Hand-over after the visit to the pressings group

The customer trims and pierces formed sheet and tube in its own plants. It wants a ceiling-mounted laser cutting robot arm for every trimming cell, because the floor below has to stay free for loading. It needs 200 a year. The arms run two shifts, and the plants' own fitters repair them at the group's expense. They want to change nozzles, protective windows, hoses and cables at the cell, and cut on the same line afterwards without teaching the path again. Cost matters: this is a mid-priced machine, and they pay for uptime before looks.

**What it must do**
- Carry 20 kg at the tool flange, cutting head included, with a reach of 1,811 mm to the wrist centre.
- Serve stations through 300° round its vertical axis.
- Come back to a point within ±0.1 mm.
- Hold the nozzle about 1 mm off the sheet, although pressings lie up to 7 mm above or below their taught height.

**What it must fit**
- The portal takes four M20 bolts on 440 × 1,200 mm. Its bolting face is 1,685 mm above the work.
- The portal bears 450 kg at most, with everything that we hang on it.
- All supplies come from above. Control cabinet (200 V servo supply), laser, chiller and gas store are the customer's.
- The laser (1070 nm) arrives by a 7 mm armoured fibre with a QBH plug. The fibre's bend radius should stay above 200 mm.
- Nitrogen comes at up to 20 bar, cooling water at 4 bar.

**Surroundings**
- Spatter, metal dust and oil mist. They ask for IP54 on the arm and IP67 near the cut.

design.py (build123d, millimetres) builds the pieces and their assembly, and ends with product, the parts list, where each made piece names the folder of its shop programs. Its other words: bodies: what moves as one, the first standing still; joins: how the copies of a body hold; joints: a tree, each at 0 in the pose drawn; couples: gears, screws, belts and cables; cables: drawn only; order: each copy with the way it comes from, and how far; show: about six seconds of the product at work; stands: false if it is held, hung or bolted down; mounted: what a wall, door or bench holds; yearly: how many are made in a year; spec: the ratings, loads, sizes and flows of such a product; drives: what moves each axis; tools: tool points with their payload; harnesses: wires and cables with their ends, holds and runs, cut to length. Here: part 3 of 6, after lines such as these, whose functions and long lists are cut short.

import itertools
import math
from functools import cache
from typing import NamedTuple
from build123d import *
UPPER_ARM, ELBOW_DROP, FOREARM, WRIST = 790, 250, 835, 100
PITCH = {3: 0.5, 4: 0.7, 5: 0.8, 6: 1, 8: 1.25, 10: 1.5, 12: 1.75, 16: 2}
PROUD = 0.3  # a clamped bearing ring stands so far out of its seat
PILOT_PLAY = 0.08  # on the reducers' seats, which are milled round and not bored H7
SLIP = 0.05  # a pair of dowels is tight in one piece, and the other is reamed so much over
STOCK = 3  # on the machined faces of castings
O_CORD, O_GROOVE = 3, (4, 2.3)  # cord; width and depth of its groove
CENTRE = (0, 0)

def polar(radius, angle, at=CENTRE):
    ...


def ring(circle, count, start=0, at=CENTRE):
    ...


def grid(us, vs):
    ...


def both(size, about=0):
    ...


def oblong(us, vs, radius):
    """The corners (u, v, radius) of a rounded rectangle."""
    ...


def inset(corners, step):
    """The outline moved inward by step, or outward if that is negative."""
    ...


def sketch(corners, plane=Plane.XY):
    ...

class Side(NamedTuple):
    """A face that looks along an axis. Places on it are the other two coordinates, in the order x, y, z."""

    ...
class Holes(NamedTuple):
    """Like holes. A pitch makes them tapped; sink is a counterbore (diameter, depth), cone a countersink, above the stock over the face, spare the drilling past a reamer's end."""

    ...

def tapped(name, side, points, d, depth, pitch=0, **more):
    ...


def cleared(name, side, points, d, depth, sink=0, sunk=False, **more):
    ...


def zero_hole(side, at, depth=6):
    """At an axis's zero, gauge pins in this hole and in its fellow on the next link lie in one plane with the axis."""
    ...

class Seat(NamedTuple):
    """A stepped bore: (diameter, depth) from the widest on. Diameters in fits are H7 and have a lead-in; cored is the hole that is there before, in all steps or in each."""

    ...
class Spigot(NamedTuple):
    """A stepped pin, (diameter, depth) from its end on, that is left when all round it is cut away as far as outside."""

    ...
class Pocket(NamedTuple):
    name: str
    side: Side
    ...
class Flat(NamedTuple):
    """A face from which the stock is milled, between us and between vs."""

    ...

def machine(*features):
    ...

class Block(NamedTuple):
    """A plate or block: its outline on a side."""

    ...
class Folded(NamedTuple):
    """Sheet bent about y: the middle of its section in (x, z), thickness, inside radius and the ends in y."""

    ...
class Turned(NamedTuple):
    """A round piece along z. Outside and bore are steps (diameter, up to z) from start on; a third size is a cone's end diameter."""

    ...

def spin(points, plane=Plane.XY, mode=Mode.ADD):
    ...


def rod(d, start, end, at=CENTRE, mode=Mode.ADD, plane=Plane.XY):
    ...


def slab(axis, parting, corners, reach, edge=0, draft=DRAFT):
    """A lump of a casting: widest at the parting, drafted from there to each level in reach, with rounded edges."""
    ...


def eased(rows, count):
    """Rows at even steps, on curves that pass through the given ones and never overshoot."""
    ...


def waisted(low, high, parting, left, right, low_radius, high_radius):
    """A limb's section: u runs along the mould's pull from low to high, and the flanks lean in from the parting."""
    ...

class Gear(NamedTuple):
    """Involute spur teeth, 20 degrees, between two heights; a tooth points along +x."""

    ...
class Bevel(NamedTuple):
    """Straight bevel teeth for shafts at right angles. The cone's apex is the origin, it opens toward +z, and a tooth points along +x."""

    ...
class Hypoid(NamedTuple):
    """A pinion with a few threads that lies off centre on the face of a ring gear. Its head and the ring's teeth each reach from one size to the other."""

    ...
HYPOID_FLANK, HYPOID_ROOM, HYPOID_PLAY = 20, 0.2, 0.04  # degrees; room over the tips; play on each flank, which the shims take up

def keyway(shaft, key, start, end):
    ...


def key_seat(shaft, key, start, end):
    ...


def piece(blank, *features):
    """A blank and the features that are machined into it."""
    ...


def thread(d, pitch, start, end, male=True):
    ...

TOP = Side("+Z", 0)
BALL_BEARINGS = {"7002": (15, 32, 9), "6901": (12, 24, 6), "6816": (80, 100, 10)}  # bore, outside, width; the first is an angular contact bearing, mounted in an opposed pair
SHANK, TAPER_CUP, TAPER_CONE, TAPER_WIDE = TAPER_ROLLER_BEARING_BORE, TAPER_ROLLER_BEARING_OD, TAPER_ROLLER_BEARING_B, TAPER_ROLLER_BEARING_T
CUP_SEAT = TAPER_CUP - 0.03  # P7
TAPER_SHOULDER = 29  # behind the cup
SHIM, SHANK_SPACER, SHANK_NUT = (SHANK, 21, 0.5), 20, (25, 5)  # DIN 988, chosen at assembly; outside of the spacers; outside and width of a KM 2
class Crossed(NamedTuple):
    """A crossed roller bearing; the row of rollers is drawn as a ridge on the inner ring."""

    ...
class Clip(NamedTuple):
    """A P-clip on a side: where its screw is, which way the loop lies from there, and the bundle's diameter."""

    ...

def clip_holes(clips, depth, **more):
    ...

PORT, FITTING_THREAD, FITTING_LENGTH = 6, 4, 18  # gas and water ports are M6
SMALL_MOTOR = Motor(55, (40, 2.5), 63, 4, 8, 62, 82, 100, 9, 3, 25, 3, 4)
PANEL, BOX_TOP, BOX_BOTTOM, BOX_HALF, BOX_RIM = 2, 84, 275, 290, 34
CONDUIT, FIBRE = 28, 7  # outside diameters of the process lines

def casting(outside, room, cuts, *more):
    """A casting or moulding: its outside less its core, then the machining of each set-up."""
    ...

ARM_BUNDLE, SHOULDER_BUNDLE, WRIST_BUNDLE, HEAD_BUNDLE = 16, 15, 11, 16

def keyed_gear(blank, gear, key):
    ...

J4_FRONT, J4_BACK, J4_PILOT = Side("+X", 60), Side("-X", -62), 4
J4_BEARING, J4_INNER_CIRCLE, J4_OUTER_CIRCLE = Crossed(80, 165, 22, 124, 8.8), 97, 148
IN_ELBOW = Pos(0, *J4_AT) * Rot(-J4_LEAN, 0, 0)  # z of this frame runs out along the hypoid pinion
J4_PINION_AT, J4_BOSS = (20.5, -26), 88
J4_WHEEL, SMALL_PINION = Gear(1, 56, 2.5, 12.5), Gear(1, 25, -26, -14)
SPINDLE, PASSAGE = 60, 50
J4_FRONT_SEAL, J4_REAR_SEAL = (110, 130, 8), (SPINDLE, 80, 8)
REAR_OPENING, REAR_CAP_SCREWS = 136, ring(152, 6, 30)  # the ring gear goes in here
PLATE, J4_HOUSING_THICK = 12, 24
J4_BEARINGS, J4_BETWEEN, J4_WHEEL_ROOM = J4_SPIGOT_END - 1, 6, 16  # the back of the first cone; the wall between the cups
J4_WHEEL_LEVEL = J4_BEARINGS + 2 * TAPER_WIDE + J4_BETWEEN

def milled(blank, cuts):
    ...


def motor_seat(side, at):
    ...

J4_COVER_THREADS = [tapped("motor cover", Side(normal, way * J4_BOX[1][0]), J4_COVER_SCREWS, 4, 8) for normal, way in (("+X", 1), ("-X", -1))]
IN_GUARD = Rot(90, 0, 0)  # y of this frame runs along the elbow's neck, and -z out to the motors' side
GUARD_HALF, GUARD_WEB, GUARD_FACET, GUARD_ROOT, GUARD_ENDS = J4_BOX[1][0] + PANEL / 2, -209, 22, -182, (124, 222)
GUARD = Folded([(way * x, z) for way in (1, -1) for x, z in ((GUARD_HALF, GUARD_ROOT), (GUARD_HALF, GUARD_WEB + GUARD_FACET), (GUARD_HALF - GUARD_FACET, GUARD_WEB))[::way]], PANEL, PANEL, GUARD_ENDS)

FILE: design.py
GUARD_LEGS = [  # the one at the back stays clear of the motor's plugs
    Block(Side(normal, way * (GUARD_HALF + PANEL / 2)), [(GUARD_ENDS[1], GUARD_ROOT, 0), (231, -133, 6), (180, -90, 4), *top, (GUARD_ENDS[0], GUARD_ROOT, 0)], PANEL)
    for normal, way, top in (("+X", 1, [(168, -98, 10), (98, -160, 6), (110, -178, 6)]), ("-X", -1, [(168, -98, 10), (130, -160, 10)]))]
GUARD_HOLES = [cleared("screws", holes.side.below(-PANEL)._replace(frame=IN_GUARD.inverse() * IN_ELBOW), holes.points, 4, PANEL) for holes in J4_COVER_THREADS]


def make_j4_motor_cover():
    """A guard round the motor, open at both ends and toward the elbow."""
    with BuildPart() as guard:
        for blank in (GUARD, *GUARD_LEGS):
            blank.build()
        machine(*GUARD_HOLES)
    return guard.part


J4_WHEEL_BLANK = Turned(0, [(22, J4_WHEEL.start), (J4_WHEEL.tip, J4_WHEEL.end)], [(SHANK + 0.02, J4_WHEEL.end)], 0.3)
SMALL_PINION_BLANK = Turned(SMALL_PINION.start, [(SMALL_PINION.tip, SMALL_PINION.end), (18, -SMALL_MOTOR.shoulder)], [(SMALL_MOTOR.shaft + 0.02, -SMALL_MOTOR.shoulder)], 0.3)
SHANK_KEY = 5


def make_j4_wheel():
    return keyed_gear(J4_WHEEL_BLANK, J4_WHEEL, SHANK_KEY)


def make_wrist_pinion():
    return keyed_gear(SMALL_PINION_BLANK, SMALL_PINION, SMALL_MOTOR.key)


J4_HYPOID = Hypoid(30, 2, -6.8, 18.6, 23, (46, 61), (108, 130))
J4_PINION = Turned(J4_HYPOID.head[0], [(J4_HYPOID.tip, J4_HYPOID.head[1]), (18, J4_BEARINGS - 3), (20, J4_BEARINGS - SHIM[2]), (SHANK + 0.01, J4_WHEEL_LEVEL + J4_WHEEL.end - 1)], edge=0.3)  # k6 for the cones
J4_PINION_THREAD = tapped("end screw", Side("+Z", J4_PINION.end), [CENTRE], 5, 12)
J4_KEY_SEAT = key_seat(SHANK, SHANK_KEY, J4_PINION.end - 11, J4_PINION.end - 1)
SPINDLE_FLANGE = 15
J4_RING_THICK = J4_FRONT.level - SPINDLE_FLANGE - J4_PINION_AT[0] - J4_HYPOID.root / 2 - HYPOID_ROOM
J4_RING = Turned(0, [(J4_HYPOID.ring[1], J4_RING_THICK)], [(80, 6), (J4_HYPOID.ring[0], J4_RING_THICK)], 0.2)
J4_RING_HOLES = cleared("screws", Side("+Z", J4_RING.bore[0][1]), ring(J4_INNER_CIRCLE, 10), 5, J4_RING.bore[0][1])


def hypoid_pinion(blank, hypoid, *features):
    """The shank and its head, whose threads run out over the neck."""
    with BuildPart() as pinion:
        with BuildPart():
            Turned(hypoid.head[0], [(hypoid.tip, hypoid.head[1])], edge=0.3).build()
            hypoid.cut_threads()
        with BuildPart():
            blank.build()
            rod(hypoid.tip + 1, *hypoid.head, mode=Mode.SUBTRACT)
            machine(*features)
    return pinion.part


def make_j4_hypoid_pinion():
    return hypoid_pinion(J4_PINION, J4_HYPOID, J4_PINION_THREAD, J4_KEY_SEAT)


def make_j4_ring_gear():
    with BuildPart() as gear:
        J4_RING.build()
        J4_HYPOID.cut_spaces(J4_GEAR, J4_SHAFT)
        machine(J4_RING_HOLES)
    return gear.part


SPINDLE_END = J4_BACK.level - 6
J4_SPINDLE = Turned(SPINDLE_END, [(SPINDLE, J4_FRONT.level - SPINDLE_FLANGE - 5), (J4_RING.bore[0][0] - 0.03, J4_FRONT.level - SPINDLE_FLANGE), (J4_FRONT_SEAL[0], J4_FRONT.level), (J4_BEARING.bore - 0.02, J4_FRONT.level + 10)],
                    [(PASSAGE, J4_FRONT.level + 10)], 1)
J4_SPINDLE_HOLES = cleared("screws", J4_FRONT._replace(normal="+Z"), J4_RING_HOLES.points, 5, SPINDLE_FLANGE)
J4_OUTER_HOLES = cleared("screws", Side("+Z", J4_BEARING.width), ring(J4_OUTER_CIRCLE, 10), 5, J4_BEARING.width, sink=5.5)
J4_INNER_HOLES = cleared("screws", Side("+Z", J4_BEARING.width), J4_RING_HOLES.points, 5, J4_BEARING.width)
BONDED_SEAL = (5.7, 9, 1)  # under the ring gear's screws, whose holes lead out of the oil


def make_j4_spindle():
    return piece(J4_SPINDLE, J4_SPINDLE_HOLES)


REAR_CAP = Turned(-5, [(REAR_OPENING - PILOT_PLAY, 0), (166, 8), (104, 16)], [(J4_REAR_SEAL[1], J4_REAR_SEAL[2] - 5), (SPINDLE + 2, 7.5), (PASSAGE + 2, 12), (PASSAGE + 2, 16, PASSAGE + 8)])  # the way through the arm is open
CAP_FACE, CAP_BOSS = Side("+Z", REAR_CAP.outside[1][1]), Side("+Z", REAR_CAP.end)
REAR_CAP_HOLES = cleared("screws", CAP_FACE, REAR_CAP_SCREWS, 4, CAP_FACE.level)
J4_OIL = tapped("oil plug and sight glass", CAP_FACE, [polar(61, angle) for angle in (-70, 160)], 10, CAP_FACE.level - REAR_CAP.start, 1, through=True)
STAY_SCREWS = grid([-42], both(9))
STAY_THREADS = tapped("harness stay", CAP_BOSS, STAY_SCREWS, 4, 7)
STAY = Folded([(-50, REAR_CAP.end + 1.5), (-27.5, REAR_CAP.end + 1.5), (-27.5, REAR_CAP.end + 40)], 3, 3, (-16, 22))  # holds the wrist's harness at the side of the way
STAY_HOLES = cleared("screws", CAP_BOSS.below(-STAY.thick), STAY_SCREWS, 4, STAY.thick)
STAY_CLIP = Clip(Side("+X", -26), (13.3, REAR_CAP.end + 30), 180, WRIST_BUNDLE)
STAY_THREAD = clip_holes([STAY_CLIP], STAY.thick, through=True)


def make_rear_cap():
    return piece(REAR_CAP, REAR_CAP_HOLES, J4_OIL, STAY_THREADS)


def make_harness_stay():
    return piece(STAY, STAY_HOLES, STAY_THREAD)


# ======================================================================== forearm

FOREARM_ROOT, FOREARM_END = J4_FRONT.level + J4_BEARING.width, Side("+X", 600)
FOREARM_SIDE, SCOOP, BAND = Side("-Y", -124), -30, 71.5
FOREARM_ROWS = [  # x; y of the flat and the round side; half the height; radii on the flat and the round side
    (FOREARM_ROOT + 2, -63, 63, 63, 58, 58), (140, -66, 64, 64, 57, 59), (210, -92, 65, 66, 38, 60), (280, -121, 65, 68, 18, 60), (340, -127, 65, 68, 12, 60), (FOREARM_END.level + STOCK + 2, -127, 65, 68, 12, 60)]
PIPE = oblong((-26, 58), both(46), 41)
PIPE_ROOM = [(-31, -59, 14), (57, -59, 51), (57, 59, 51), (-31, 59, 14)]  # behind its mouth the pipe widens, so that the walls stay even
BAY = oblong((-108, -41), both(58), 5)
BULKHEAD, BAY_START, WRIST_GLAND = 12, Side("+X", 316), 25  # the wall that shuts the motor bay off from the pipe
HATCH = oblong((335, 560), both(37), 12)
HATCH_SCREWS = grid((345, 447, 550), both(45))
WRIST_BOLTS = grid([-112], both(63)) + grid([-35.5], both(54))
WRIST_DOWELS, DOWEL = grid((-117, -35.5), [0]), (5, 24)
FOREARM_CUTS = {
    "side": [
        Flat("hatch face", FOREARM_SIDE, (250, 610), both(76)),
        tapped("hatch", FOREARM_SIDE, HATCH_SCREWS, 4, 8),
    ],
    "root": [
        Flat("end face", Side("-X", FOREARM_ROOT - 10), both(66), both(66)),
        Spigot("bearing spigot", Side("-X", FOREARM_ROOT - 10), CENTRE, [(J4_BEARING.bore, 10), (116, 11)], 150),
        tapped("J4 bearing", Side("-X", FOREARM_ROOT), J4_RING_HOLES.points, 5, 13),
    ],
    "wrist end": [
        Flat("wrist face", FOREARM_END, (-130, -25), both(76), 8),
        tapped("wrist bolts", FOREARM_END, WRIST_BOLTS, 6, 17),
        Holes("dowels", FOREARM_END, WRIST_DOWELS, DOWEL[0] + SLIP, 7, reamed=True),
    ],
}
BAY_GLAND = tapped("harness gland", BAY_START, [(-72, 0)], WRIST_GLAND, BULKHEAD, 1.5, through=True)
FOREARM_ZERO = zero_hole(Side("+Z", 62.5), (FOREARM_ROOT + 12, 0))
FOREARM_THREADS = [  # for the user's brackets
    *(tapped("equipment", Side(normal, way * BAND), grid([586], (-90, -60)), 6, 8, above=3) for normal, way in (("+Z", 1), ("-Z", -1))),
    tapped("equipment", Side("+Y", SCOOP), grid([590], both(65)), 5, 8),
]


def limb(rows, count, parting):
    """A loft along x that is moulded along y: its ends lean in from the parting too."""
    loft([Side("+X", x).sketch(waisted(low, high, parting, -half, half, *radii)) for x, low, high, half, *radii in eased(rows, count)])
    start, end, lean = rows[0][0] + 0.5, rows[-1][0] - 0.5, 3
    ends = [(start, parting), (start + lean, parting - 170), (end - lean, parting - 170), (end, parting), (end - lean, parting + 170), (start + lean, parting + 170)]
    extrude(sketch([(*p, 0) for p in ends]), 100, both=True, mode=Mode.INTERSECT)


@cache
def forearm_outside():
    """The forearm as cast, parted through its axis."""
    with BuildPart() as cast:
        limb(FOREARM_ROWS, 14, 0)
        slab("Y", 0, oblong((570, FOREARM_END.level + 6), both(BAND + 2.5), 6), [FOREARM_SIDE.level - STOCK])
        spin([(0, FOREARM_ROOT - 14.5), (88, FOREARM_ROOT - 12), (88, FOREARM_ROOT - 4), (122, FOREARM_ROOT - 2), (124, FOREARM_ROOT + 8), (0, FOREARM_ROOT + 8)], Side("+X", 0).plane())
    return cast.part


@cache
def forearm_room():
    """Pipe and scoop in one core, motor bay and hatch in another."""
    far, wall = FOREARM_END.level + 40, BAY_START.level - BULKHEAD
    with BuildPart() as core:
        spin([(0, 30), (PASSAGE + 4, 34), (PASSAGE + 4, 130), (0, 130)], Side("+X", 0).plane())
        loft([Side("+X", 112).sketch(oblong(both(29), both(29), 27)), Side("+X", 170).sketch(PIPE)])
        Block(Side("+X", 580), PIPE, 580 - 170).build()
        loft([Side("+X", x).sketch(inset(PIPE_ROOM, step)) for x, step in ((180, 13.5), (280, 0), (480, 0), (505, 13.5))], ruled=True)
        Block(Side("+Z", 80), [(522, 80, 0), (556, SCOOP, 34), (far, SCOOP, 0), (far, 80, 0)], 160).build()
        Block(Side("+X", far), BAY, far - BAY_START.level).build()
        Block(Side("+Z", 24), [(190, -10, 0), (wall - 1, -10, 0), (wall - 1, -92, 10), (262, -92, 20)], 48).build()
        loft([Side("+X", x).sketch(oblong((y, -39), both(half), 16)) for x, y, half in ((190, -72, 36), (250, -99, 50), (wall, -107, 57))], ruled=True)
        Block(Side("-Y", -150), HATCH, 50).build()
    return core.part


def make_forearm():
    return casting(forearm_outside(), forearm_room(), FOREARM_CUTS, BAY_GLAND, FOREARM_ZERO, *FOREARM_THREADS)


FOREARM_COVER = Block(FOREARM_SIDE.below(-3), oblong((325, 570), both(52), 10), 3)
FOREARM_COVER_HOLES = cleared("screws", FOREARM_COVER.side, HATCH_SCREWS, 4, FOREARM_COVER.thick)


def make_forearm_cover():
    return piece(FOREARM_COVER, FOREARM_COVER_HOLES)


# ======================================================================== wrist

DRIVE_WHEEL = Gear(1, 35, 3, 13)
SHAFT_Y, SHAFT_Z, MOTOR_Z = -100, 21, 29
MOTOR_Y = SHAFT_Y + math.sqrt(((DRIVE_WHEEL.pitch + SMALL_PINION.pitch) / 2) ** 2 - (MOTOR_Z - SHAFT_Z) ** 2)
SHAFTS_AT, MOTORS_AT = grid([SHAFT_Y], (SHAFT_Z, -SHAFT_Z)), grid([MOTOR_Y], (MOTOR_Z, -MOTOR_Z))  # J5, J6
WRIST_FACE = FOREARM_END.below(-PLATE)
WRIST_PLATE = Block(WRIST_FACE, oblong((FOREARM_SIDE.level, SCOOP + 1), both(70), 6), PLATE)
WRIST_PLATE_HOLES = cleared("screws", FOREARM_END.flipped(), grid([-113], both(46)) + grid([-36.5], both(24)), 5, PLATE, sink=5.5)
WRIST_PLATE_CUTS = {
    "gear side": [
        *(Seat("bearing seat", WRIST_FACE, at, [(BALL_BEARINGS["6901"][1], BALL_BEARINGS["6901"][2] + 0.5), (19, 8)], (BALL_BEARINGS["6901"][1],)) for at in SHAFTS_AT),  # the rear bearings float
        cleared("wrist bolts", WRIST_FACE, WRIST_BOLTS, 6, PLATE),
        Holes("dowels", WRIST_FACE, WRIST_DOWELS, DOWEL[0], PLATE, through=True, reamed=True),
    ],
    "motor side": [*(cut for at in MOTORS_AT for cut in motor_seat(FOREARM_END.flipped(), at)), WRIST_PLATE_HOLES],
}


def make_wrist_motor_plate():
    return milled(WRIST_PLATE, WRIST_PLATE_CUTS)


J5_AT, WRIST_PARTING = (FOREARM, 0), -88
J5_BEARING, J6_BEARING = Crossed(50, 80, 13, 64.3, 4.9), Crossed(60, 90, 13, 74.7, 4.9)
J5_INNER, J5_OUTER = Side("+Y", -54), Side("-Y", -122)
J5_SEAL, J5_BEARING_START = (60, 72, 5), -61
J5_FACE = Side("-Y", J5_BEARING_START - J5_BEARING.width)  # of the bearing's rings
J5_FLOOR = J5_FACE.below(PROUD)
J5_CLAMP_SCREWS, J5_ROOM, J5_COVER = 91, 102, 118
COVER_START, CARRIER_FLOOR = 684, Side("-Y", -79.5)
CARRIER_ROOM = oblong((COVER_START + 12, FOREARM - 9), both(47), 10.5)
GEAR_COVER_SCREWS = grid([COVER_START + 6], both(43)) + grid((745, 797), both(52)) + [polar(55, angle, J5_AT) for angle in (-72, -24, 24, 72)]
FRONT_CONES, BETWEEN_CUPS = FOREARM - 56, 24  # the backs of the cones behind the pinions' heads; the wall between the cups
REAR_CONES = FRONT_CONES - 2 * TAPER_WIDE - BETWEEN_CUPS
CARRIER_SCREWS, CARRIER_DOWELS, CARRIER_PIN = grid([(FRONT_CONES + REAR_CONES) / 2], (-39.5, 0, 39.5)), [(REAR_CONES + 8, 40), (FRONT_CONES - 8, -40)], (5, 12)
WRIST_ARM_ROWS = [  # x; y of the outer and the inner face; half the height; radii on these sides
    (WRIST_FACE.level - 2, -125, -30, 57, 4, 11), (645, -125, -30, 57, 4, 11), (700, -125, -46, 57, 4, 16), (760, -125, -60, 57, 4, 14), (FOREARM, -125, -61, 57, 4, 14)]
WRIST_FLANGE = 18
WRIST_BOLT_HOLES = cleared("wrist bolts", WRIST_FACE.below(-WRIST_FLANGE), WRIST_BOLTS, 6, WRIST_FLANGE)
CLAMP_THREADS = tapped("clamp ring", J5_FLOOR, ring(J5_CLAMP_SCREWS, 6, 30, J5_AT), 4, 7)
WRIST_ARM_ZERO = zero_hole(Side("+X", FOREARM + J5_COVER / 2), (-68, 0))

def bolt_notches(side, end, start, depth):
    return [Pocket("bolt notch", side, oblong((WRIST_BOLT_HOLES.side.level, end), zs, 4.5), depth) for zs in ((start, 80), (-80, -start))]


WRIST_ARM_CUTS = {
    "outer side": [
        Pocket("cover face", J5_OUTER, oblong((COVER_START - 6, FOREARM + 64), both(70), 10), 0, STOCK + 2),
        Seat("gear room and bearing seat", J5_OUTER, J5_AT, [(J5_ROOM, J5_FLOOR.level - J5_OUTER.level), (J5_BEARING.outside, J5_BEARING_START - J5_OUTER.level), (69, 73)], (J5_BEARING.outside,), cored=62),
        Pocket("room of the pinion carrier", J5_OUTER, CARRIER_ROOM, CARRIER_FLOOR.level - J5_OUTER.level),
        tapped("pinion carrier", CARRIER_FLOOR, CARRIER_SCREWS, 5, 11),
        CARRIER_DOWEL_HOLES := Holes("dowels of the pinion carrier", CARRIER_FLOOR, CARRIER_DOWELS, CARRIER_PIN[0], CARRIER_PIN[1] / 2, reamed=True),
        tapped("gear cover", J5_OUTER, GEAR_COVER_SCREWS, 4, 9),
        *bolt_notches(FOREARM_SIDE.below(-2), 660, 53, 21),
    ],
    "inner side": [
        Seat("seal seat", J5_INNER, J5_AT, [(100, 0), (J5_SEAL[1], J5_SEAL[2])], (J5_SEAL[1],), above=STOCK + 1, cored=69),
        *bolt_notches(Side("+Y", SCOOP + 2), 722, 44, 14),
    ],
    "joint face": [
        Flat("joint face", WRIST_FACE.flipped(), (-130, -25), both(76), 8),
        *(Seat("pinion room", WRIST_FACE.flipped(), at, [(SMALL_PINION.tip + 4, 22)]) for at in MOTORS_AT),
        *(Seat("wheel room", WRIST_FACE.flipped(), at, [(DRIVE_WHEEL.tip + 3, 22)]) for at in SHAFTS_AT),
        Holes("dowels", WRIST_FACE.flipped(), WRIST_DOWELS, DOWEL[0] + SLIP, 7, reamed=True),
        tapped("motor plate", WRIST_FACE.flipped(), WRIST_PLATE_HOLES.points, 5, 11),
        cleared("wrist bolts", WRIST_FACE.flipped(), WRIST_BOLTS, 6, WRIST_FLANGE),
    ],
}


@cache
def wrist_arm_outside():
    """The wrist arm as cast, parted across the J5 axis."""
    outer = J5_OUTER.level - STOCK
    with BuildPart() as cast:
        limb(WRIST_ARM_ROWS, 26, WRIST_PARTING)
        slab("Y", WRIST_PARTING, oblong((WRIST_FACE.level - STOCK - 1, WRIST_BOLT_HOLES.side.level + STOCK + 1), both(71), 4), (FOREARM_SIDE.level, SCOOP + 1))
        spin([(0, outer), (J5_COVER, outer), (J5_COVER + 2, WRIST_PARTING), (J5_COVER, -60, 5), (94, -60), (92, J5_INNER.level + STOCK), (0, J5_INNER.level + STOCK)], Side("+Y", 0).plane(J5_AT))
    return cast.part


@cache
def j5_room_core():
    """The rooms of the ring gears and the pinion carrier."""
    with BuildPart() as core:
        spin([(0, -145), (92, -145), (96, J5_OUTER.level), (96, J5_FLOOR.level - STOCK, 4), (62, J5_FLOOR.level - STOCK), (62, -52), (59, -30), (0, -30)], Side("+Y", 0).plane(J5_AT))
        slab("Y", CARRIER_FLOOR.level - STOCK, inset(CARRIER_ROOM, STOCK), [-145])
    return core.part


@cache
def wrist_arm_room():
    """These, and the room of the two shafts."""
    with BuildPart() as core:
        add(j5_room_core())
        loft([Side("+X", x).sketch(oblong((-113, y), both(34), 10)) for x, y in ((600, -52), (660, -52), (REAR_CONES - 6, -68))], ruled=True)
    return core.part


def make_wrist_arm():
    return casting(wrist_arm_outside(), wrist_arm_room(), WRIST_ARM_CUTS, CLAMP_THREADS, WRIST_ARM_ZERO)


# Each hypoid pinion runs in its own pair of taper rollers, back to back, which a ground spacer and a nut preload
CARRIER_TOP = Side("-Y", 2 * SHAFT_Y - CARRIER_FLOOR.level)
PINION_CARRIER = Block(Side("+X", FRONT_CONES - 1), oblong((CARRIER_TOP.level, CARRIER_FLOOR.level), both(46), 1), FRONT_CONES - REAR_CONES - 2)
CARRIER_HOLES = cleared("screws", CARRIER_TOP, CARRIER_SCREWS, 5, CARRIER_FLOOR.level - CARRIER_TOP.level, sink=5.5)
CARRIER_CUTS = {
    "front": [Seat("bearing seat", PINION_CARRIER.side, at, [(CUP_SEAT, TAPER_WIDE - 1), (TAPER_SHOULDER, TAPER_WIDE + BETWEEN_CUPS)], (CUP_SEAT,)) for at in SHAFTS_AT],
    "rear": [Seat("bearing seat", Side("-X", REAR_CONES + 1), at, [(CUP_SEAT, TAPER_WIDE - 1)], (CUP_SEAT,), cored=TAPER_SHOULDER) for at in SHAFTS_AT],
    "foot": [Holes("dowels", CARRIER_FLOOR.flipped(), CARRIER_DOWELS, CARRIER_PIN[0] + SLIP, CARRIER_PIN[1] / 2 + 1, reamed=True)],
    "top": [CARRIER_HOLES],
}


def make_pinion_carrier():
    return milled(PINION_CARRIER, CARRIER_CUTS)


DRIVE_WHEEL_BLANK = Turned(0, [(15.5, DRIVE_WHEEL.start), (DRIVE_WHEEL.tip, DRIVE_WHEEL.end), (20, 15)], [(12.02, 15)], 0.3)
DRIVE_KEY, SPIGOT, CROSS_PIN = 4, 10, 3
NUT_SEAT, HEAD_SEAT, J5_CROSSING = (x - WRIST_FACE.level for x in (REAR_CONES, FRONT_CONES, FOREARM))  # along the shafts
SHAFT_LENGTH = NUT_SEAT - 8
DRIVE_SHAFT = Turned(-BALL_BEARINGS["6901"][2], [(12, DRIVE_WHEEL_BLANK.end), (15, SHAFT_LENGTH)], edge=0.3)  # it carries torque only
KEY_SEAT = key_seat(12, DRIVE_KEY, 1.5, 13.5)
PINION_BORE = Holes("bore for the pinion", Side("+Z", SHAFT_LENGTH), [CENTRE], SPIGOT, 21, reamed=True)
PIN_HOLE = Holes("cross pin", Side("-X", -7.5), [(0, SHAFT_LENGTH - 11)], CROSS_PIN, 15, through=True, reamed=True)
J5_HYPOID = Hypoid(-45, 1, -3.2, 15.6, 20, (J5_CROSSING - 45, J5_CROSSING - 33), (78, 98))
J6_HYPOID = Hypoid(-12, 3, 13.5, 15.6, 21, (J5_CROSSING - 26, J5_CROSSING - 13), (50, 69))
SHANK_THREAD = thread(SHANK, 1, SHAFT_LENGTH + 0.5, NUT_SEAT + 1)


def make_drive_wheel():
    return keyed_gear(DRIVE_WHEEL_BLANK, DRIVE_WHEEL, DRIVE_KEY)


def make_drive_shaft():
    return piece(DRIVE_SHAFT, KEY_SEAT, PINION_BORE, PIN_HOLE)


def make_hypoid_pinion(hypoid):
    collar = HEAD_SEAT + SHIM[2]
    return hypoid_pinion(Turned(SHAFT_LENGTH - 20, [(SPIGOT - 0.02, SHAFT_LENGTH + 0.5), (SHANK, collar), (20, collar + 3.5), (SHANK, hypoid.head[0])], edge=0.3), hypoid, PIN_HOLE)


RING_FACE = J5_FACE.level - SHAFT_Y - J5_HYPOID.root / 2 - HYPOID_ROOM  # the tips of the two ring gears' teeth, above the bearing
J5_CLAMP = Turned(0, [(J5_ROOM - 1, 4)], [(70, 4)], 0.3)
J5_CLAMP_HOLES = cleared("screws", Side("+Z", J5_CLAMP.end), ring(J5_CLAMP_SCREWS, 6, 30), 4, J5_CLAMP.end, sunk=True)
J5_GEAR_CIRCLE, J5_PIN = 41, (4, 12)
J5_GEAR_SCREWS, J5_GEAR_DOWELS = ring(J5_GEAR_CIRCLE, 6), ring(J5_GEAR_CIRCLE, 3, 30)
J5_RING = Turned(0, [(61, 5), (J5_HYPOID.ring[1], RING_FACE)], [(27, 9), (J5_HYPOID.ring[0], RING_FACE)], 0.2)
J5_RING_HOLES = cleared("screws", Side("+Z", 9), J5_GEAR_SCREWS, 4, 9, sunk=True)
J5_RING_DOWELS = Holes("dowels", J5_RING_HOLES.side, J5_GEAR_DOWELS, J5_PIN[0] + 0.06, J5_RING_HOLES.depth, through=True)  # a slip fit: they are tight in the trunnion
J6_HUB = 25  # round the keyway; it turns in the bore of the J5 ring gear
J6_RING = Turned(0, [(J6_HUB, 10), (J6_HYPOID.ring[1], RING_FACE - 4), (J6_HUB, 24)], [(SHANK + 0.02, 24)], 0.2)
SLEEVE_LONG = 8.5
SEAL_SLEEVE = Turned(0, [(J5_SEAL[0], SLEEVE_LONG)], [(J5_BEARING.bore + 0.04, SLEEVE_LONG)])  # the hard track of the J5 seal


def make_j5_clamp_ring():
    return piece(J5_CLAMP, J5_CLAMP_HOLES)


def make_seal_sleeve():
    return piece(SEAL_SLEEVE)


def make_j5_ring_gear():
    with BuildPart() as gear:
        J5_RING.build()
        J5_HYPOID.cut_spaces(TRUNNION, DRIVE_SHAFTS[0])
        machine(J5_RING_HOLES, J5_RING_DOWELS)
    return gear.part


def make_j6_ring_gear():
    with BuildPart() as gear:
        J6_RING.build()
        Turned(J6_RING.outside[1][1] - 1, [(J6_HYPOID.ring[1], RING_FACE)], [(J6_HYPOID.ring[0], RING_FACE)], 0.2).build()
        J6_HYPOID.cut_spaces(J6_GEAR, DRIVE_SHAFTS[1])
        keyway(SHANK, SHANK_KEY, 0, J6_RING.end)
    return gear.part


GEAR_COVER = Block(J5_OUTER.below(-5), [(COVER_START, -56, 8), (FOREARM + 59, -60, 58), (FOREARM + 59, 60, 58), (COVER_START, 56, 8)], 5)
GEAR_COVER_HOLES = cleared("screws", GEAR_COVER.side, GEAR_COVER_SCREWS, 4, GEAR_COVER.thick)
WRIST_OIL = tapped("oil plug and sight glass", GEAR_COVER.side, [(FOREARM + 30, 0), (COVER_START + 28, 0)], 10, GEAR_COVER.thick, 1, through=True)


def make_gear_cover():
    return piece(GEAR_COVER, GEAR_COVER_HOLES, WRIST_OIL)


J6_FRONT, J6_BACK, J6_CAP_PILOT = Side("+X", 76), Side("-X", -34), 2
J6_RIM = J6_FRONT.below(PROUD - J6_CAP_PILOT)
J6_CAP_SCREWS, J6_TUBE = 103, 56
J6_FRONT_SEAL, J6_REAR_SEAL = (70, 85, 8), (J6_TUBE, 68, 6)
J6_SHOULDER = J6_FRONT.level - J6_BEARING.width
CROSS_BEARINGS = (44, -J5_FACE.level - SHIM[2] - BALL_BEARINGS["7002"][2])  # where each begins, from the J6 axis
CROSS_SPACER = CROSS_BEARINGS[1] - CROSS_BEARINGS[0] - BALL_BEARINGS["7002"][2]
CROSS_SEAT = BALL_BEARINGS["7002"][1] + 0.04  # for retaining compound
WRIST_BARREL = [(0, J6_BACK.level - STOCK - 2), (96, J6_BACK.level - STOCK + 1, 8), (104, -16, 20), (104, 44, 10), (116, 54, 6), (116, J6_RIM.level + 5), (0, J6_RIM.level + 5)]
WRIST_BODY_ZEROS = [zero_hole(Side("-Y", -52), (42, 0)), zero_hole(Side("+Z", 58), (66, 0))]
WRIST_BODY_CUTS = {
    "front": [
        Flat("cap face", J6_RIM, both(60), both(60), 6),
        Seat("bearing seat and gear room", J6_RIM, CENTRE, [(J6_BEARING.outside, J6_RIM.level - J6_SHOULDER), (84, 70)], (J6_BEARING.outside,), cored=76),
        tapped("J6 cap", J6_RIM, ring(J6_CAP_SCREWS, 6), 4, 9),
    ],
    "back": [
        Flat("rear face", J6_BACK, both(55), both(55), 6),
        Seat("seal seat", J6_BACK, CENTRE, [(J6_REAR_SEAL[1], J6_REAR_SEAL[2]), (J6_TUBE + 3, 20)], (J6_REAR_SEAL[1],), cored=52),
    ],
    "trunnion": [
        Flat("trunnion's end", J5_FLOOR, both(36), both(36), 6),
        Spigot("trunnion", J5_FLOOR, CENTRE, [(J5_BEARING.bore, J5_BEARING.width - PROUD + SLEEVE_LONG)], 80),
        Seat("seat of the cross shaft's bearings", J5_FLOOR, CENTRE, [(CROSS_SEAT, -J5_FLOOR.level - CROSS_BEARINGS[0]), (29.5, 48)], (CROSS_SEAT,)),
        tapped("J5 ring gear", J5_FLOOR, J5_GEAR_SCREWS, 4, 9),
        Holes("dowels of the J5 ring gear", J5_FLOOR, J5_GEAR_DOWELS, J5_PIN[0], J5_PIN[1] / 2, reamed=True),
    ],
}


@cache
def wrist_body_outside():
    """The wrist body as cast, parted through both axes."""
    with BuildPart() as cast:
        spin(WRIST_BARREL, Side("+X", 0).plane())
        ridge = J6_RIM.level + STOCK + 1
        extrude(Side("+Y", 0).sketch([(-60, -70, 0), (ridge - 2, -70, 0), (ridge, 0, 0), (ridge - 2, 70, 0), (-60, 70, 0)]), 70, both=True, mode=Mode.INTERSECT)
        spin([(0, -20), (65, -20), (65, J5_FLOOR.level - 2), (0, J5_FLOOR.level - STOCK - 2)], Side("+Y", 0).plane())
    return cast.part


@cache
def wrist_body_room():
    with BuildPart() as core:
        spin([(0, -68), (52, -64), (52, -18), (76, -18, 5), (76, 105), (0, 110)], Side("+X", 0).plane())
    return core.part


def make_wrist_body():
    return casting(wrist_body_outside(), wrist_body_room(), WRIST_BODY_CUTS, *WRIST_BODY_ZEROS)


PINION_TEETH, WHEEL_TEETH = Bevel(1.5, 17, 51, 9), Bevel(1.5, 51, 17, 9)
BEVEL_RATIO = WHEEL_TEETH.teeth // PINION_TEETH.teeth
BEVEL_PINION = Turned(38, [(19, CROSS_BEARINGS[0] - SHIM[2]), (SHANK, -J5_FACE.level + J6_RING.end - 1)], edge=0.3)
BEVEL_PINION_THREAD = tapped("end screw", Side("+Z", BEVEL_PINION.end), [CENTRE], 5, 12)
BEVEL_KEY_SEAT = key_seat(SHANK, SHANK_KEY, BEVEL_PINION.end - 22, BEVEL_PINION.end - 2)
WHEEL_SEAT, WHEEL_KEY, NUT_WIDE = 58.5, 4, 8
NUT_START, WHEEL_SHIM = J6_SHOULDER - NUT_WIDE, (60, 72, 0.5)
BEVEL_WHEEL = Turned(13.6, [(77, 22), (72, NUT_START - WHEEL_SHIM[2])], [(WHEEL_SEAT, NUT_START - WHEEL_SHIM[2])], 0.3)
WHEEL_KEY_SEAT = key_seat(WHEEL_SEAT, WHEEL_KEY, 26, 51)
J6_NUT = Turned(0, [(73, NUT_WIDE)], [(J6_BEARING.bore, NUT_WIDE)])  # it clamps the bearing's inner ring, and the wheel locks it
J6_NUT_THREAD = thread(J6_BEARING.bore, 1, 0, NUT_WIDE, False)
SPANNER_HOLES = [Holes("hook spanner", Side("+Y", J6_NUT.outside[0][0] / 2, Rot(0, 0, turn)), [(0, NUT_WIDE / 2)], 4, 3.5) for turn in range(0, 360, 90)]
J6_CAP = Turned(0, [(J6_BEARING.outside - 0.05, J6_CAP_PILOT), (116, 11)], [(80, 3), (J6_FRONT_SEAL[1], 11)])
J6_CAP_HOLES = cleared("screws", Side("+Z", J6_CAP.end), ring(J6_CAP_SCREWS, 6), 4, J6_CAP.end - J6_CAP_PILOT, sink=4.5)
TOOL_CIRCLE, TOOL_FLANGE = 64, 78  # the tool face: bore 50 H7, eight M4 and a 4 mm dowel on 64
HOLLOW_FLANGE = Turned(J6_BACK.level, [(J6_TUBE, 14), (WHEEL_SEAT + 0.02, NUT_START - WHEEL_SHIM[2]), (J6_BEARING.bore, J6_SHOULDER - 2), (WHEEL_SEAT, J6_SHOULDER), (J6_BEARING.bore + 0.02, J6_FRONT.level),
                                       (J6_FRONT_SEAL[0], 88), (TOOL_FLANGE, WRIST)], [(PASSAGE, WRIST)])
FLANGE_THREAD = thread(J6_BEARING.bore, 1, NUT_START - WHEEL_SHIM[2], J6_SHOULDER - 2)
TOOL_SCREWS, TOOL_DOWEL = ring(TOOL_CIRCLE, 8, 22.5), [(TOOL_CIRCLE / 2, 0)]
FLANGE_HOLES = [tapped("tool screws", Side("+Z", WRIST), TOOL_SCREWS, 4, 7), Holes("tool dowel", Side("+Z", WRIST), TOOL_DOWEL, 4, 6, reamed=True)]
FLANGE_ZERO = zero_hole(Side("+Y", TOOL_FLANGE / 2), (0, 94))


def make_bevel_pinion():
    rim = PINION_TEETH.rim()
    with BuildPart() as pinion:
        spin([(0, rim[0][1]), *rim, (0, rim[-1][1])])
        PINION_TEETH.cut()
        BEVEL_PINION.build()
        machine(BEVEL_PINION_THREAD, BEVEL_KEY_SEAT)
    return pinion.part


def make_bevel_wheel():
    rim, back = WHEEL_TEETH.rim(), BEVEL_WHEEL.outside[0][1] - 1
    with BuildPart() as wheel:
        spin([(WHEEL_SEAT + 1, back), (WHEEL_SEAT + 1, rim[0][1]), *rim, (rim[-1][0], back)])
        BEVEL_WHEEL.build()
        WHEEL_TEETH.cut()
        keyway(WHEEL_SEAT, WHEEL_KEY, 24, BEVEL_WHEEL.end)
    return wheel.part


def make_j6_lock_nut():
    return piece(J6_NUT, *SPANNER_HOLES)


def make_j6_cap():
    return piece(J6_CAP, J6_CAP_HOLES)


def make_hollow_flange():
    return piece(HOLLOW_FLANGE, *FLANGE_HOLES, WHEEL_KEY_SEAT, FLANGE_ZERO)


# ======================================================================== cutting head

STEM_END, STEM_PILOT, STEM_SCREWS, STEM_DOWEL = 50, (38, 2), ring(24, 4, 45), [(14, 0)]
TOOL_PIN = (4, 12)
ADAPTER = Turned(-4, [(PASSAGE - 0.03, 0), (TOOL_FLANGE - 2, 9), (52, 17, STEM_PILOT[0] - 0.05), (STEM_PILOT[0] - 0.05, STEM_END + STEM_PILOT[1])])
ADAPTER_HOLES = cleared("tool screws", Side("+Z", 9), TOOL_SCREWS, 4, 9, sink=4)
ADAPTER_CUTS = [ADAPTER_HOLES, Holes("tool dowel", Side("+Z", 9), TOOL_DOWEL, 4, 9, through=True, reamed=True), tapped("slide housing", Side("+Z", ADAPTER.end), STEM_SCREWS, 5, 14),
                Holes("dowel of the slide housing", Side("+Z", ADAPTER.end), STEM_DOWEL, TOOL_PIN[0], TOOL_PIN[1] / 2, reamed=True)]


def make_adapter():
    return piece(ADAPTER, *ADAPTER_CUTS)


SLIDE_TRAVEL, SLIDE_ENDS, SLIDE_WALL, SLIDE_BACK = 8.5, (-76, 30), 10, 14
SLIDE_HOUSING = Block(Side("+X", 130), oblong(both(41), SLIDE_ENDS, 6), 130 - STEM_END)
SLIDE_FLOOR, SLIDE_ROOF = Side("+X", STEM_END + SLIDE_BACK), Side("-Z", SLIDE_ENDS[0])
RAIL_Y, RAIL_ENDS, RAIL_SCREWS, CARRIAGE_Z = -20, (-65, 21), range(-60, 20, 25), -22
CARRIAGE_TOP = SLIDE_FLOOR.below(-13)
CARRIAGE_SCREWS = grid(both(10, RAIL_Y), both(10, CARRIAGE_Z))
ACTUATOR_AT, ACTUATOR_SIZE, ACTUATOR_LENGTH, ACTUATOR_FLANGE = (108, 0), 26, 70, 5
ACTUATOR_SCREWS = grid(both(8, ACTUATOR_AT[0]), both(18, ACTUATOR_AT[1]))
HEAD_STAY_THREADS = tapped("conduit stay", Side("-Y", -41), grid([STEM_END + SLIDE_BACK / 2], (-60, -25)), 5, 9)
STEM_HOLES = cleared("adapter screws", SLIDE_FLOOR, STEM_SCREWS, 5, SLIDE_BACK, sink=5.5)
SLIDE_CUTS = {
    "front": [Pocket("slide room", SLIDE_HOUSING.side, oblong(both(36), (SLIDE_ENDS[0] + SLIDE_WALL, SLIDE_ENDS[1] - 8), 8.5), SLIDE_HOUSING.thick - SLIDE_BACK), STEM_HOLES],
    "back": [
        tapped("rail", Side("-X", STEM_END), grid([RAIL_Y], RAIL_SCREWS), 3, SLIDE_BACK, through=True),
        Seat("seat of the adapter", Side("-X", STEM_END), CENTRE, [STEM_PILOT], STEM_PILOT[:1]),
        Holes("dowel", Side("-X", ADAPTER.end), STEM_DOWEL, TOOL_PIN[0], SLIDE_BACK - STEM_PILOT[1], through=True, reamed=True),
    ],
    "top": [tapped("actuator", SLIDE_ROOF, ACTUATOR_SCREWS, 3, SLIDE_WALL, through=True), Holes("way of the actuator's rod", SLIDE_ROOF, [ACTUATOR_AT], 12, SLIDE_WALL, through=True)],
    "jig": [Holes("way to the rod's screw", Side("+Z", SLIDE_ENDS[1]), [ACTUATOR_AT], 9, 8, through=True), HEAD_STAY_THREADS],
}


def make_slide_housing():
    return milled(SLIDE_HOUSING, SLIDE_CUTS)


OUTWARD = Rot(0, 0, -90)  # x of this frame points to the side of the hoses, and y forward
HEAD_STAY = Folded([(43, -15), (43, -92), (132, -142), (132, -178)], 4, 4, (48, 76))  # it holds the conduit clear of the wrist
HEAD_CLIP = Clip(Side("+X", HEAD_STAY.path[-1][0] + HEAD_STAY.thick / 2), (62, -166), -65, CONDUIT)
HEAD_STAY_HOLES = cleared("screws", Side("+X", HEAD_STAY.path[0][0] + HEAD_STAY.thick / 2), HEAD_STAY_THREADS.points, 5, HEAD_STAY.thick)
HEAD_STAY_THREAD = clip_holes([HEAD_CLIP], HEAD_STAY.thick, through=True)


def make_conduit_stay():
    return piece(HEAD_STAY, HEAD_STAY_HOLES, HEAD_STAY_THREAD)


RAIL_HOLES = cleared("screws", SLIDE_FLOOR.below(-8), grid([RAIL_Y], RAIL_SCREWS), 3, 8, sink=4.5)
CARRIAGE_THREADS = tapped("saddle", CARRIAGE_TOP, CARRIAGE_SCREWS, 3, 4, through=True)


def rail_section(play):
    floor = SLIDE_FLOOR.level
    half = [(floor, 6), (floor + 4, 6), (floor + 5, 5), (floor + 6, 6), (floor + 8, 6)]
    return inset([(x, RAIL_Y + y, 0) for x, y in half] + [(x, RAIL_Y - y, 0) for x, y in half[::-1]], -play)


def make_rail():
    return piece(Block(Side("+Z", RAIL_ENDS[1]), rail_section(0), RAIL_ENDS[1] - RAIL_ENDS[0]), RAIL_HOLES)


def make_carriage():
    end = Side("+Z", CARRIAGE_Z + 22.5)
    return piece(Block(end, oblong((SLIDE_FLOOR.level + 3, CARRIAGE_TOP.level), both(13.5, RAIL_Y), 0.5), 45), Pocket("track", end, [(*c[:2], 0) for c in rail_section(0.03)], 45), CARRIAGE_THREADS)


ACTUATOR_TOP, SADDLE_ENDS = SLIDE_ROOF.below(-ACTUATOR_LENGTH), (-44, 4)
ACTUATOR_HOLES = cleared("screws", SLIDE_ROOF.below(-ACTUATOR_FLANGE), ACTUATOR_SCREWS, 3, ACTUATOR_FLANGE)
ROD_THREAD = tapped("saddle", Side("+Z", SADDLE_ENDS[0]), [ACTUATOR_AT], 4, 12)


def make_actuator_body():
    end, across = SLIDE_ROOF.level, both(ACTUATOR_SIZE / 2, ACTUATOR_AT[0])
    with BuildPart() as body:
        Block(ACTUATOR_TOP, oblong(across, both(ACTUATOR_SIZE / 2, ACTUATOR_AT[1]), 3), ACTUATOR_LENGTH).build()
        Block(ACTUATOR_HOLES.side, oblong(across, both(22, ACTUATOR_AT[1]), 3), ACTUATOR_FLANGE).build()
        rod(16.1, end - 8 - 6 - 2 * SLIDE_TRAVEL, end - 8, ACTUATOR_AT, Mode.SUBTRACT)
        rod(10.06, end - 8, end, ACTUATOR_AT, Mode.SUBTRACT)
        machine(ACTUATOR_HOLES)
    return body.part


def make_actuator_rod():
    nut = SLIDE_ROOF.level - 8 - SLIDE_TRAVEL
    with BuildPart() as plunger:
        Turned(nut - 6, [(16, nut), (10, SADDLE_ENDS[0])]).build(TOP.plane(ACTUATOR_AT))
        machine(ROD_THREAD)
    return plunger.part


HEAD_BACK, BEAM = SLIDE_HOUSING.side.level + 2, (172, 0)
SADDLE = Block(Side("+X", HEAD_BACK), oblong((-35, 31), SADDLE_ENDS, 3), HEAD_BACK - CARRIAGE_TOP.level)
HEAD_SCREWS, HEAD_DOWELS = grid(both(24), (-38, -3)), [(-21, -22), (10, -3)]
SADDLE_HOLES = cleared("carriage screws", SADDLE.side, CARRIAGE_SCREWS, 3, SADDLE.thick, sink=SADDLE.thick - 12.5)
ROD_HOLE = cleared("rod screw", Side("+Z", SADDLE_ENDS[1]), [ACTUATOR_AT], 4, SADDLE_ENDS[1] - SADDLE_ENDS[0], sink=26)
SADDLE_DOWELS = Holes("dowels", SADDLE.side, HEAD_DOWELS, TOOL_PIN[0], TOOL_PIN[1] / 2, reamed=True)
SADDLE_CUTS = {"front": [SADDLE_HOLES, tapped("head body", SADDLE.side, HEAD_SCREWS, 5, 12), SADDLE_DOWELS], "bottom": [ROD_HOLE]}


def make_saddle():
    return milled(SADDLE, SADDLE_CUTS)


BODY_TOP, BODY_BOTTOM, BODY_HALF = Side("-Z", -68), Side("+Z", 27), 38
HEAD_BODY = Block(BODY_BOTTOM, [(HEAD_BACK, -BODY_HALF, 2), (212, -BODY_HALF, 9), (212, BODY_HALF, 9), (HEAD_BACK, BODY_HALF, 2)], BODY_BOTTOM.level - BODY_TOP.level)
COLLIMATOR_CIRCLE = 63
APERTURE, LENS, BARREL_THREAD, LENS_THREAD = 25, 28, 36, 30
HEAD_HOLES = cleared("saddle screws", Side("+X", 212), HEAD_SCREWS, 5, 212 - HEAD_BACK, sink=50)
PREAMP_AT = (172, -21)
PREAMP_SCREWS = grid(both(19, PREAMP_AT[0]), [PREAMP_AT[1]])
WATER_BORE, COOLING_LEVEL, COOLING_TURN = PORT - PITCH[PORT], 16, 25  # the water runs through the fibre's plug, then the collimator, then round the focus barrel's seat
COOLING_PORTS = tapped("water ports", Side("-Y", -BODY_HALF), grid(both(24, BEAM[0]), [COOLING_LEVEL]), PORT, 6)
COOLING_PLUG = tapped("plug of the cross drilling", Side("-X", HEAD_BACK), [(COOLING_TURN, COOLING_LEVEL)], PORT, 7)
HEAD_BODY_CUTS = {
    "bottom": [Holes("beam", BODY_BOTTOM, [BEAM], APERTURE, HEAD_BODY.thick, through=True), tapped("focus barrel", BODY_BOTTOM, [BEAM], BARREL_THREAD, 13, 1.5)],
    "top": [tapped("collimator", BODY_TOP, ring(COLLIMATOR_CIRCLE, 4, 45, BEAM), 4, 10)],
    "front": [HEAD_HOLES],
    "back": [Holes("dowels", COOLING_PLUG.side, HEAD_DOWELS, TOOL_PIN[0] + SLIP, TOOL_PIN[1] / 2 + 1, reamed=True, spare=0), Holes("cross drilling", COOLING_PLUG.side, COOLING_PLUG.points, WATER_BORE, 63), COOLING_PLUG],
    "side": [tapped("preamplifier", COOLING_PORTS.side, PREAMP_SCREWS, 3, 8), Holes("water ways", COOLING_PORTS.side, COOLING_PORTS.points, WATER_BORE, BODY_HALF + 4 + COOLING_TURN), COOLING_PORTS],
}


def make_head_body():
    return milled(HEAD_BODY, HEAD_BODY_CUTS)


LENS_DEPTH, LENS_EDGE = 20, 3
CELL, CELL_PLAY, CELL_FLOOR, CELL_SPRING = 42, 1, 4, (30.5, 39.6, 0.2, 0.9)  # the cell slides 1 each way under a light wave washer: its bore, outside, thickness and fitted height
CELL_WAVES = 3
DRUM, DRUM_END, NECK, NECK_END, CELL_LEVEL = 74, 67, 54, 92, LENS_DEPTH - 8
COLLIMATOR = Turned(0, [(DRUM, DRUM_END), (NECK, NECK_END)], [(CELL + 2 * CELL_PLAY, LENS_DEPTH + CELL_FLOOR), (APERTURE, NECK_END - 14), (LENS_THREAD, NECK_END)])
COLLIMATOR_THREAD = thread(LENS_THREAD, 1, NECK_END - 11, NECK_END, False)
COLLIMATOR_HOLES = cleared("screws", Side("+Z", DRUM_END), ring(COLLIMATOR_CIRCLE, 4, 45), 4, DRUM_END, sink=DRUM_END - 32)
WATER_RADIUS, WATER_LEVELS = 21, (56, 38)
WATER_PORTS = tapped("water ports", Side("+Y", DRUM / 2 - 1), grid([0], WATER_LEVELS), PORT, 6, sink=(13, 0), above=1)
WATER_PLUG = tapped("plug of the cross drilling", Side("+Z", NECK_END), [(0, WATER_RADIUS)], PORT, 7)
WATER_WAYS = [
    Holes("water ways", WATER_PORTS.side, WATER_PORTS.points, WATER_BORE, WATER_PORTS.side.level - WATER_RADIUS + 4),
    Holes("cross drilling", WATER_PLUG.side, WATER_PLUG.points, WATER_BORE, NECK_END - WATER_LEVELS[1] + 4)]
CENTRING, PLUNGER_HOLES = (  # two screws push the collimating lens, and with it the focus, to the middle of the nozzle; a plunger answers each
    [tapped(name, Side(sign + axis, int(sign + "1") * DRUM / 2), [(0, CELL_LEVEL)], d, (DRUM - CELL) / 2, through=True) for axis in "XY"] for name, sign, d in (("centring screw", "+", 5), ("plunger", "-", 6)))
PLUNGER = Turned(0, [(3, 2), (6, 14)], edge=0.4)
SPRING_SEAT = LENS_DEPTH - CELL_SPRING[3]
LENS_CELL = Turned(-CELL_FLOOR, [(CELL, LENS_DEPTH - 0.2)], [(APERTURE, 0), (LENS + 0.1, 4), (LENS_THREAD, SPRING_SEAT), (CELL_SPRING[1] + 0.3, LENS_DEPTH - 0.2)], 0.2)  # its rim centres the spring
LENS_CELL_THREAD = thread(LENS_THREAD, 1, 7, SPRING_SEAT, False)


def make_lens_cell():
    return piece(LENS_CELL)


def make_cell_spring():
    """Drawn 0.2 higher than it sits."""
    bore, outside, thick, high = CELL_SPRING
    rise = (high + 0.2 - thick) / 2
    rims = [Spline([(*polar(d / 2, angle), rise * (1 - math.cos(math.radians(CELL_WAVES * angle)))) for angle in range(0, 360, 10)], periodic=True).edge() for d in (bore, outside)]
    with BuildPart() as spring:
        add(Solid.extrude(Face.make_surface_from_curves(*rims), (0, 0, thick)))
    return spring.part


def make_collimator():
    return piece(COLLIMATOR, COLLIMATOR_HOLES, *WATER_WAYS, WATER_PORTS, WATER_PLUG, *CENTRING, *PLUNGER_HOLES)


SILICA, COLLIMATING, FOCUSING = 1.45, 104, 130  # refractive index, and the two focal lengths


def make_lens(focal):
    """Plano-convex, with the flat face on z = 0. The convex face looks toward the parallel beam."""
    radius = (SILICA - 1) * focal
    crown = LENS_EDGE + radius - math.sqrt(radius**2 - (APERTURE / 2) ** 2)
    with BuildPart() as lens:
        with BuildSketch(Plane.XZ):
            with BuildLine():
                Polyline((0, crown), (0, 0), (LENS / 2, 0), (LENS / 2, LENS_EDGE), (APERTURE / 2, LENS_EDGE))
                TangentArc((0, crown), (APERTURE / 2, LENS_EDGE), tangent=(1, 0))
            make_face()
        revolve(axis=Axis.Z)
    return lens.part


LENS_RING = Turned(0, [(LENS - 0.4, 5), (LENS_THREAD, 11)], [(APERTURE, 11)], 0.3)
LENS_RING_THREAD = thread(LENS_THREAD, 1, 5, LENS_RING.end)
SPANNER_SLOT = Pocket("slots for the ring spanner", Side("+Z", LENS_RING.end), oblong(both(LENS_THREAD / 2 + 3), both(1.5), 1.5), 1.5)


def make_lens_ring():
    return piece(LENS_RING, SPANNER_SLOT)


# The focus ring, captive on the socket, screws the keyed slide and the fibre's end 2.5 either way; that moves the focus 4, and 0.1 for each tick
SLIDE_BORE, FOCUS_THREAD, FOCUS_TICKS, SOCKET_END, SOCKET_NECK, RING_GROOVE = 30, 32, 16, 26, 44, (40, 19, 23.2)  # the groove's diameter and ends
FIBRE_SOCKET = Turned(-10, [(LENS_THREAD, -2.5), (LENS_THREAD - 2, 0), (54, 16), (SOCKET_NECK, RING_GROOVE[1]), RING_GROOVE[::2], (SOCKET_NECK, SOCKET_END)], [(14, 4), (SLIDE_BORE, SOCKET_END)], 0.3)
FIBRE_SOCKET_THREAD = thread(LENS_THREAD, 1, FIBRE_SOCKET.start, -2.5)
SLIDE_PIN = (4, 14)
SLIDE_PIN_HOLE = Holes("key pin", Side("+X", 27), [(0, 13)], SLIDE_PIN[0], 13, through=True, reamed=True)
FOCUS_RING = Turned(16.2, [(54, 36)], [(SOCKET_NECK + 0.1, SOCKET_END), (FOCUS_THREAD, 36)], 0.3)
FOCUS_RING_THREAD = thread(FOCUS_THREAD, 1, SOCKET_END, FOCUS_RING.end, False)
RING_LOCKS = [tapped("lock screw", Side(normal, way * 27), [(0, sum(RING_GROOVE[1:]) / 2)], 4, 6, through=True) for normal, way in (("+Y", 1), ("-Y", -1))]  # they run in the socket's groove, and clamp on its floor
TICKS = [Pocket("tick", Side("+Z", FOCUS_RING.end, Rot(0, 0, 360 * k / FOCUS_TICKS)), oblong((23.5, 28), both(0.5), 0.5), 0.3) for k in range(FOCUS_TICKS)]
FOCUS_SLIDE = Turned(7, [(SLIDE_BORE - 0.04, 28.5), (FOCUS_THREAD, 37), (FOCUS_THREAD - 2, 39), (46, 44)], [(18, 44)], 0.3)
FOCUS_SLIDE_THREAD = thread(FOCUS_THREAD, 1, 28.5, 37)
SLIDE_SLOT = Pocket("slot of the key pin", Side("+X", SLIDE_BORE / 2), oblong(both(SLIDE_PIN[0] / 2 + 0.02), (8.4, 17.6), SLIDE_PIN[0] / 2 + 0.02), 2.5)
RECEIVER_SCREWS = ring(37, 4, 45)
SLIDE_THREADS = [tapped("receiver", Side("+Z", FOCUS_SLIDE.end), RECEIVER_SCREWS, 3, 5, through=True), Holes("index", Side("+X", 23), [(0, 41.5)], 1.5, 0.5)]
QBH, BAYONET = 16, (56, 2.5, 10)  # a QBH plug's barrel; the height, diameter and reach of its two pins
RECEIVER = Turned(FOCUS_SLIDE.end, [(46, 62), (30, 64)], [(QBH + 0.03, 64)])
RECEIVER_HOLES = cleared("screws", Side("+Z", 62), RECEIVER_SCREWS, 3, 62 - RECEIVER.start, sink=12.5)
FIBRE_PLUG = Turned(29, [(QBH, RECEIVER.end), (26, 100), (22, 130), (22, 150, 13), (13, 168)], edge=1)
PLUG_WATER = 83
PLUG_PORTS = tapped("water ports", Side("+X", 12), grid([0], both(8, PLUG_WATER)), PORT, 5, sink=(13, 0), above=1)


def make_fibre_socket():
    return piece(FIBRE_SOCKET, SLIDE_PIN_HOLE)


def make_focus_ring():
    return piece(FOCUS_RING, *RING_LOCKS, *TICKS)


def make_focus_slide():
    return piece(FOCUS_SLIDE, SLIDE_SLOT, *SLIDE_THREADS)


def make_receiver():
    """The plug's shoulder seats on it and its pins lock in the bayonet. Only then do the two contacts close the interlock loop, which runs to the laser inside the fibre's armour."""
    level, pin, reach = BAYONET
    with BuildPart() as receiver:
        RECEIVER.build()
        rod(2 * reach + 0.6, *both(pin / 2 + 0.02, level), mode=Mode.SUBTRACT)
        machine(RECEIVER_HOLES, Pocket("ways of the pins", Side("+Z", RECEIVER.end), oblong(both(pin / 2 + 0.3), both(reach + 0.3), 0.3), RECEIVER.end - level))
    return receiver.part


def make_fibre_plug():
    level, pin, reach = BAYONET
    with BuildPart() as plug:
        FIBRE_PLUG.build()
        rod(pin, *both(reach), plane=Side("+X", 0).plane((0, level)))
        rod(3.5, *both(11, PLUG_WATER), at=(4.5, 0), mode=Mode.SUBTRACT)
        machine(PLUG_PORTS)
    return plug.part


GLASS, GLASS_THICK, BARREL_D, BARREL_END = 37, 7, 60, 86
FOCUS_SEAT, LENS_ROOM = 46, 65  # the focus lies 1 past the nozzle
DRAWER_WIDE, DRAWER_DEEP, DRAWER_LIP = 42, 13, 10
GLASS_SEAT = BARREL_END - O_GROOVE[1] - GLASS_THICK
FOCUS_BARREL = Turned(-12, [(BARREL_THREAD, -3.5), (BARREL_THREAD - 2.5, 0), (BARREL_D, BARREL_END)], [(APERTURE, FOCUS_SEAT), (LENS + 0.1, FOCUS_SEAT + 4), (LENS_THREAD, LENS_ROOM), (LENS_THREAD + 1, BARREL_END)])
FOCUS_BARREL_THREADS = [thread(BARREL_THREAD, 1.5, FOCUS_BARREL.start, -3.5), thread(LENS_THREAD, 1, FOCUS_SEAT + 7, LENS_ROOM, False)]
BARREL_FACE, CONE_SCREWS, CONE_DOWELS, CONE_PIN = Side("+Z", BARREL_END), [polar(26, angle) for angle in (70, 110, 250, 290)], grid([0], both(25.5)), (3, 10)
BARREL_CUTS = [
    Pocket("way of the drawer", BARREL_FACE, oblong(both(BARREL_D / 2 + 4), both(DRAWER_WIDE / 2), 6), DRAWER_DEEP),
    tapped("nozzle cone", BARREL_FACE, CONE_SCREWS, 3, 9),
    Holes("dowels", BARREL_FACE, CONE_DOWELS, CONE_PIN[0], 6, reamed=True),
]
DRAWER_THREAD = tapped("drawer", Side("+X", BARREL_D / 2), [(0, BARREL_END - DRAWER_DEEP - DRAWER_LIP / 2)], 3, 8)
DRAWER_HALF = DRAWER_WIDE / 2 - 0.05
DRAWER = Block(BARREL_FACE.below(0.05), [(-29, -DRAWER_HALF, 20), (BARREL_D / 2 + 5, -DRAWER_HALF, 3), (BARREL_D / 2 + 5, DRAWER_HALF, 3), (-29, DRAWER_HALF, 20)], DRAWER_DEEP + DRAWER_LIP - 0.05)
DRAWER_HOLE = cleared("thumb screw", DRAWER_THREAD.side.below(-5), DRAWER_THREAD.points, 3, 5)

GLASS_SEAL = (GLASS + 0.3 - 2 * O_CORD, GLASS + 0.3, 2.7)  # bore, outside and free height, for the groove of a 3 mm O-ring; it slides in under the cone's chamfer
DRAWER_CUTS = {  # the seal grips in the pocket and keeps the glass there; in the head it seals the gas between glass and cone
    "pocket": [Seat("pocket of the glass", DRAWER.side, CENTRE, [(GLASS + 0.2, DRAWER.side.level - GLASS_SEAT), (LENS_THREAD, DRAWER_DEEP + 1)])],
    "back": [Pocket("step behind the lip", DRAWER.side.below(DRAWER.thick).flipped(), oblong((-40, BARREL_D / 2), both(32), 10), DRAWER_LIP + 0.05)],
    "lip": [DRAWER_HOLE],
}
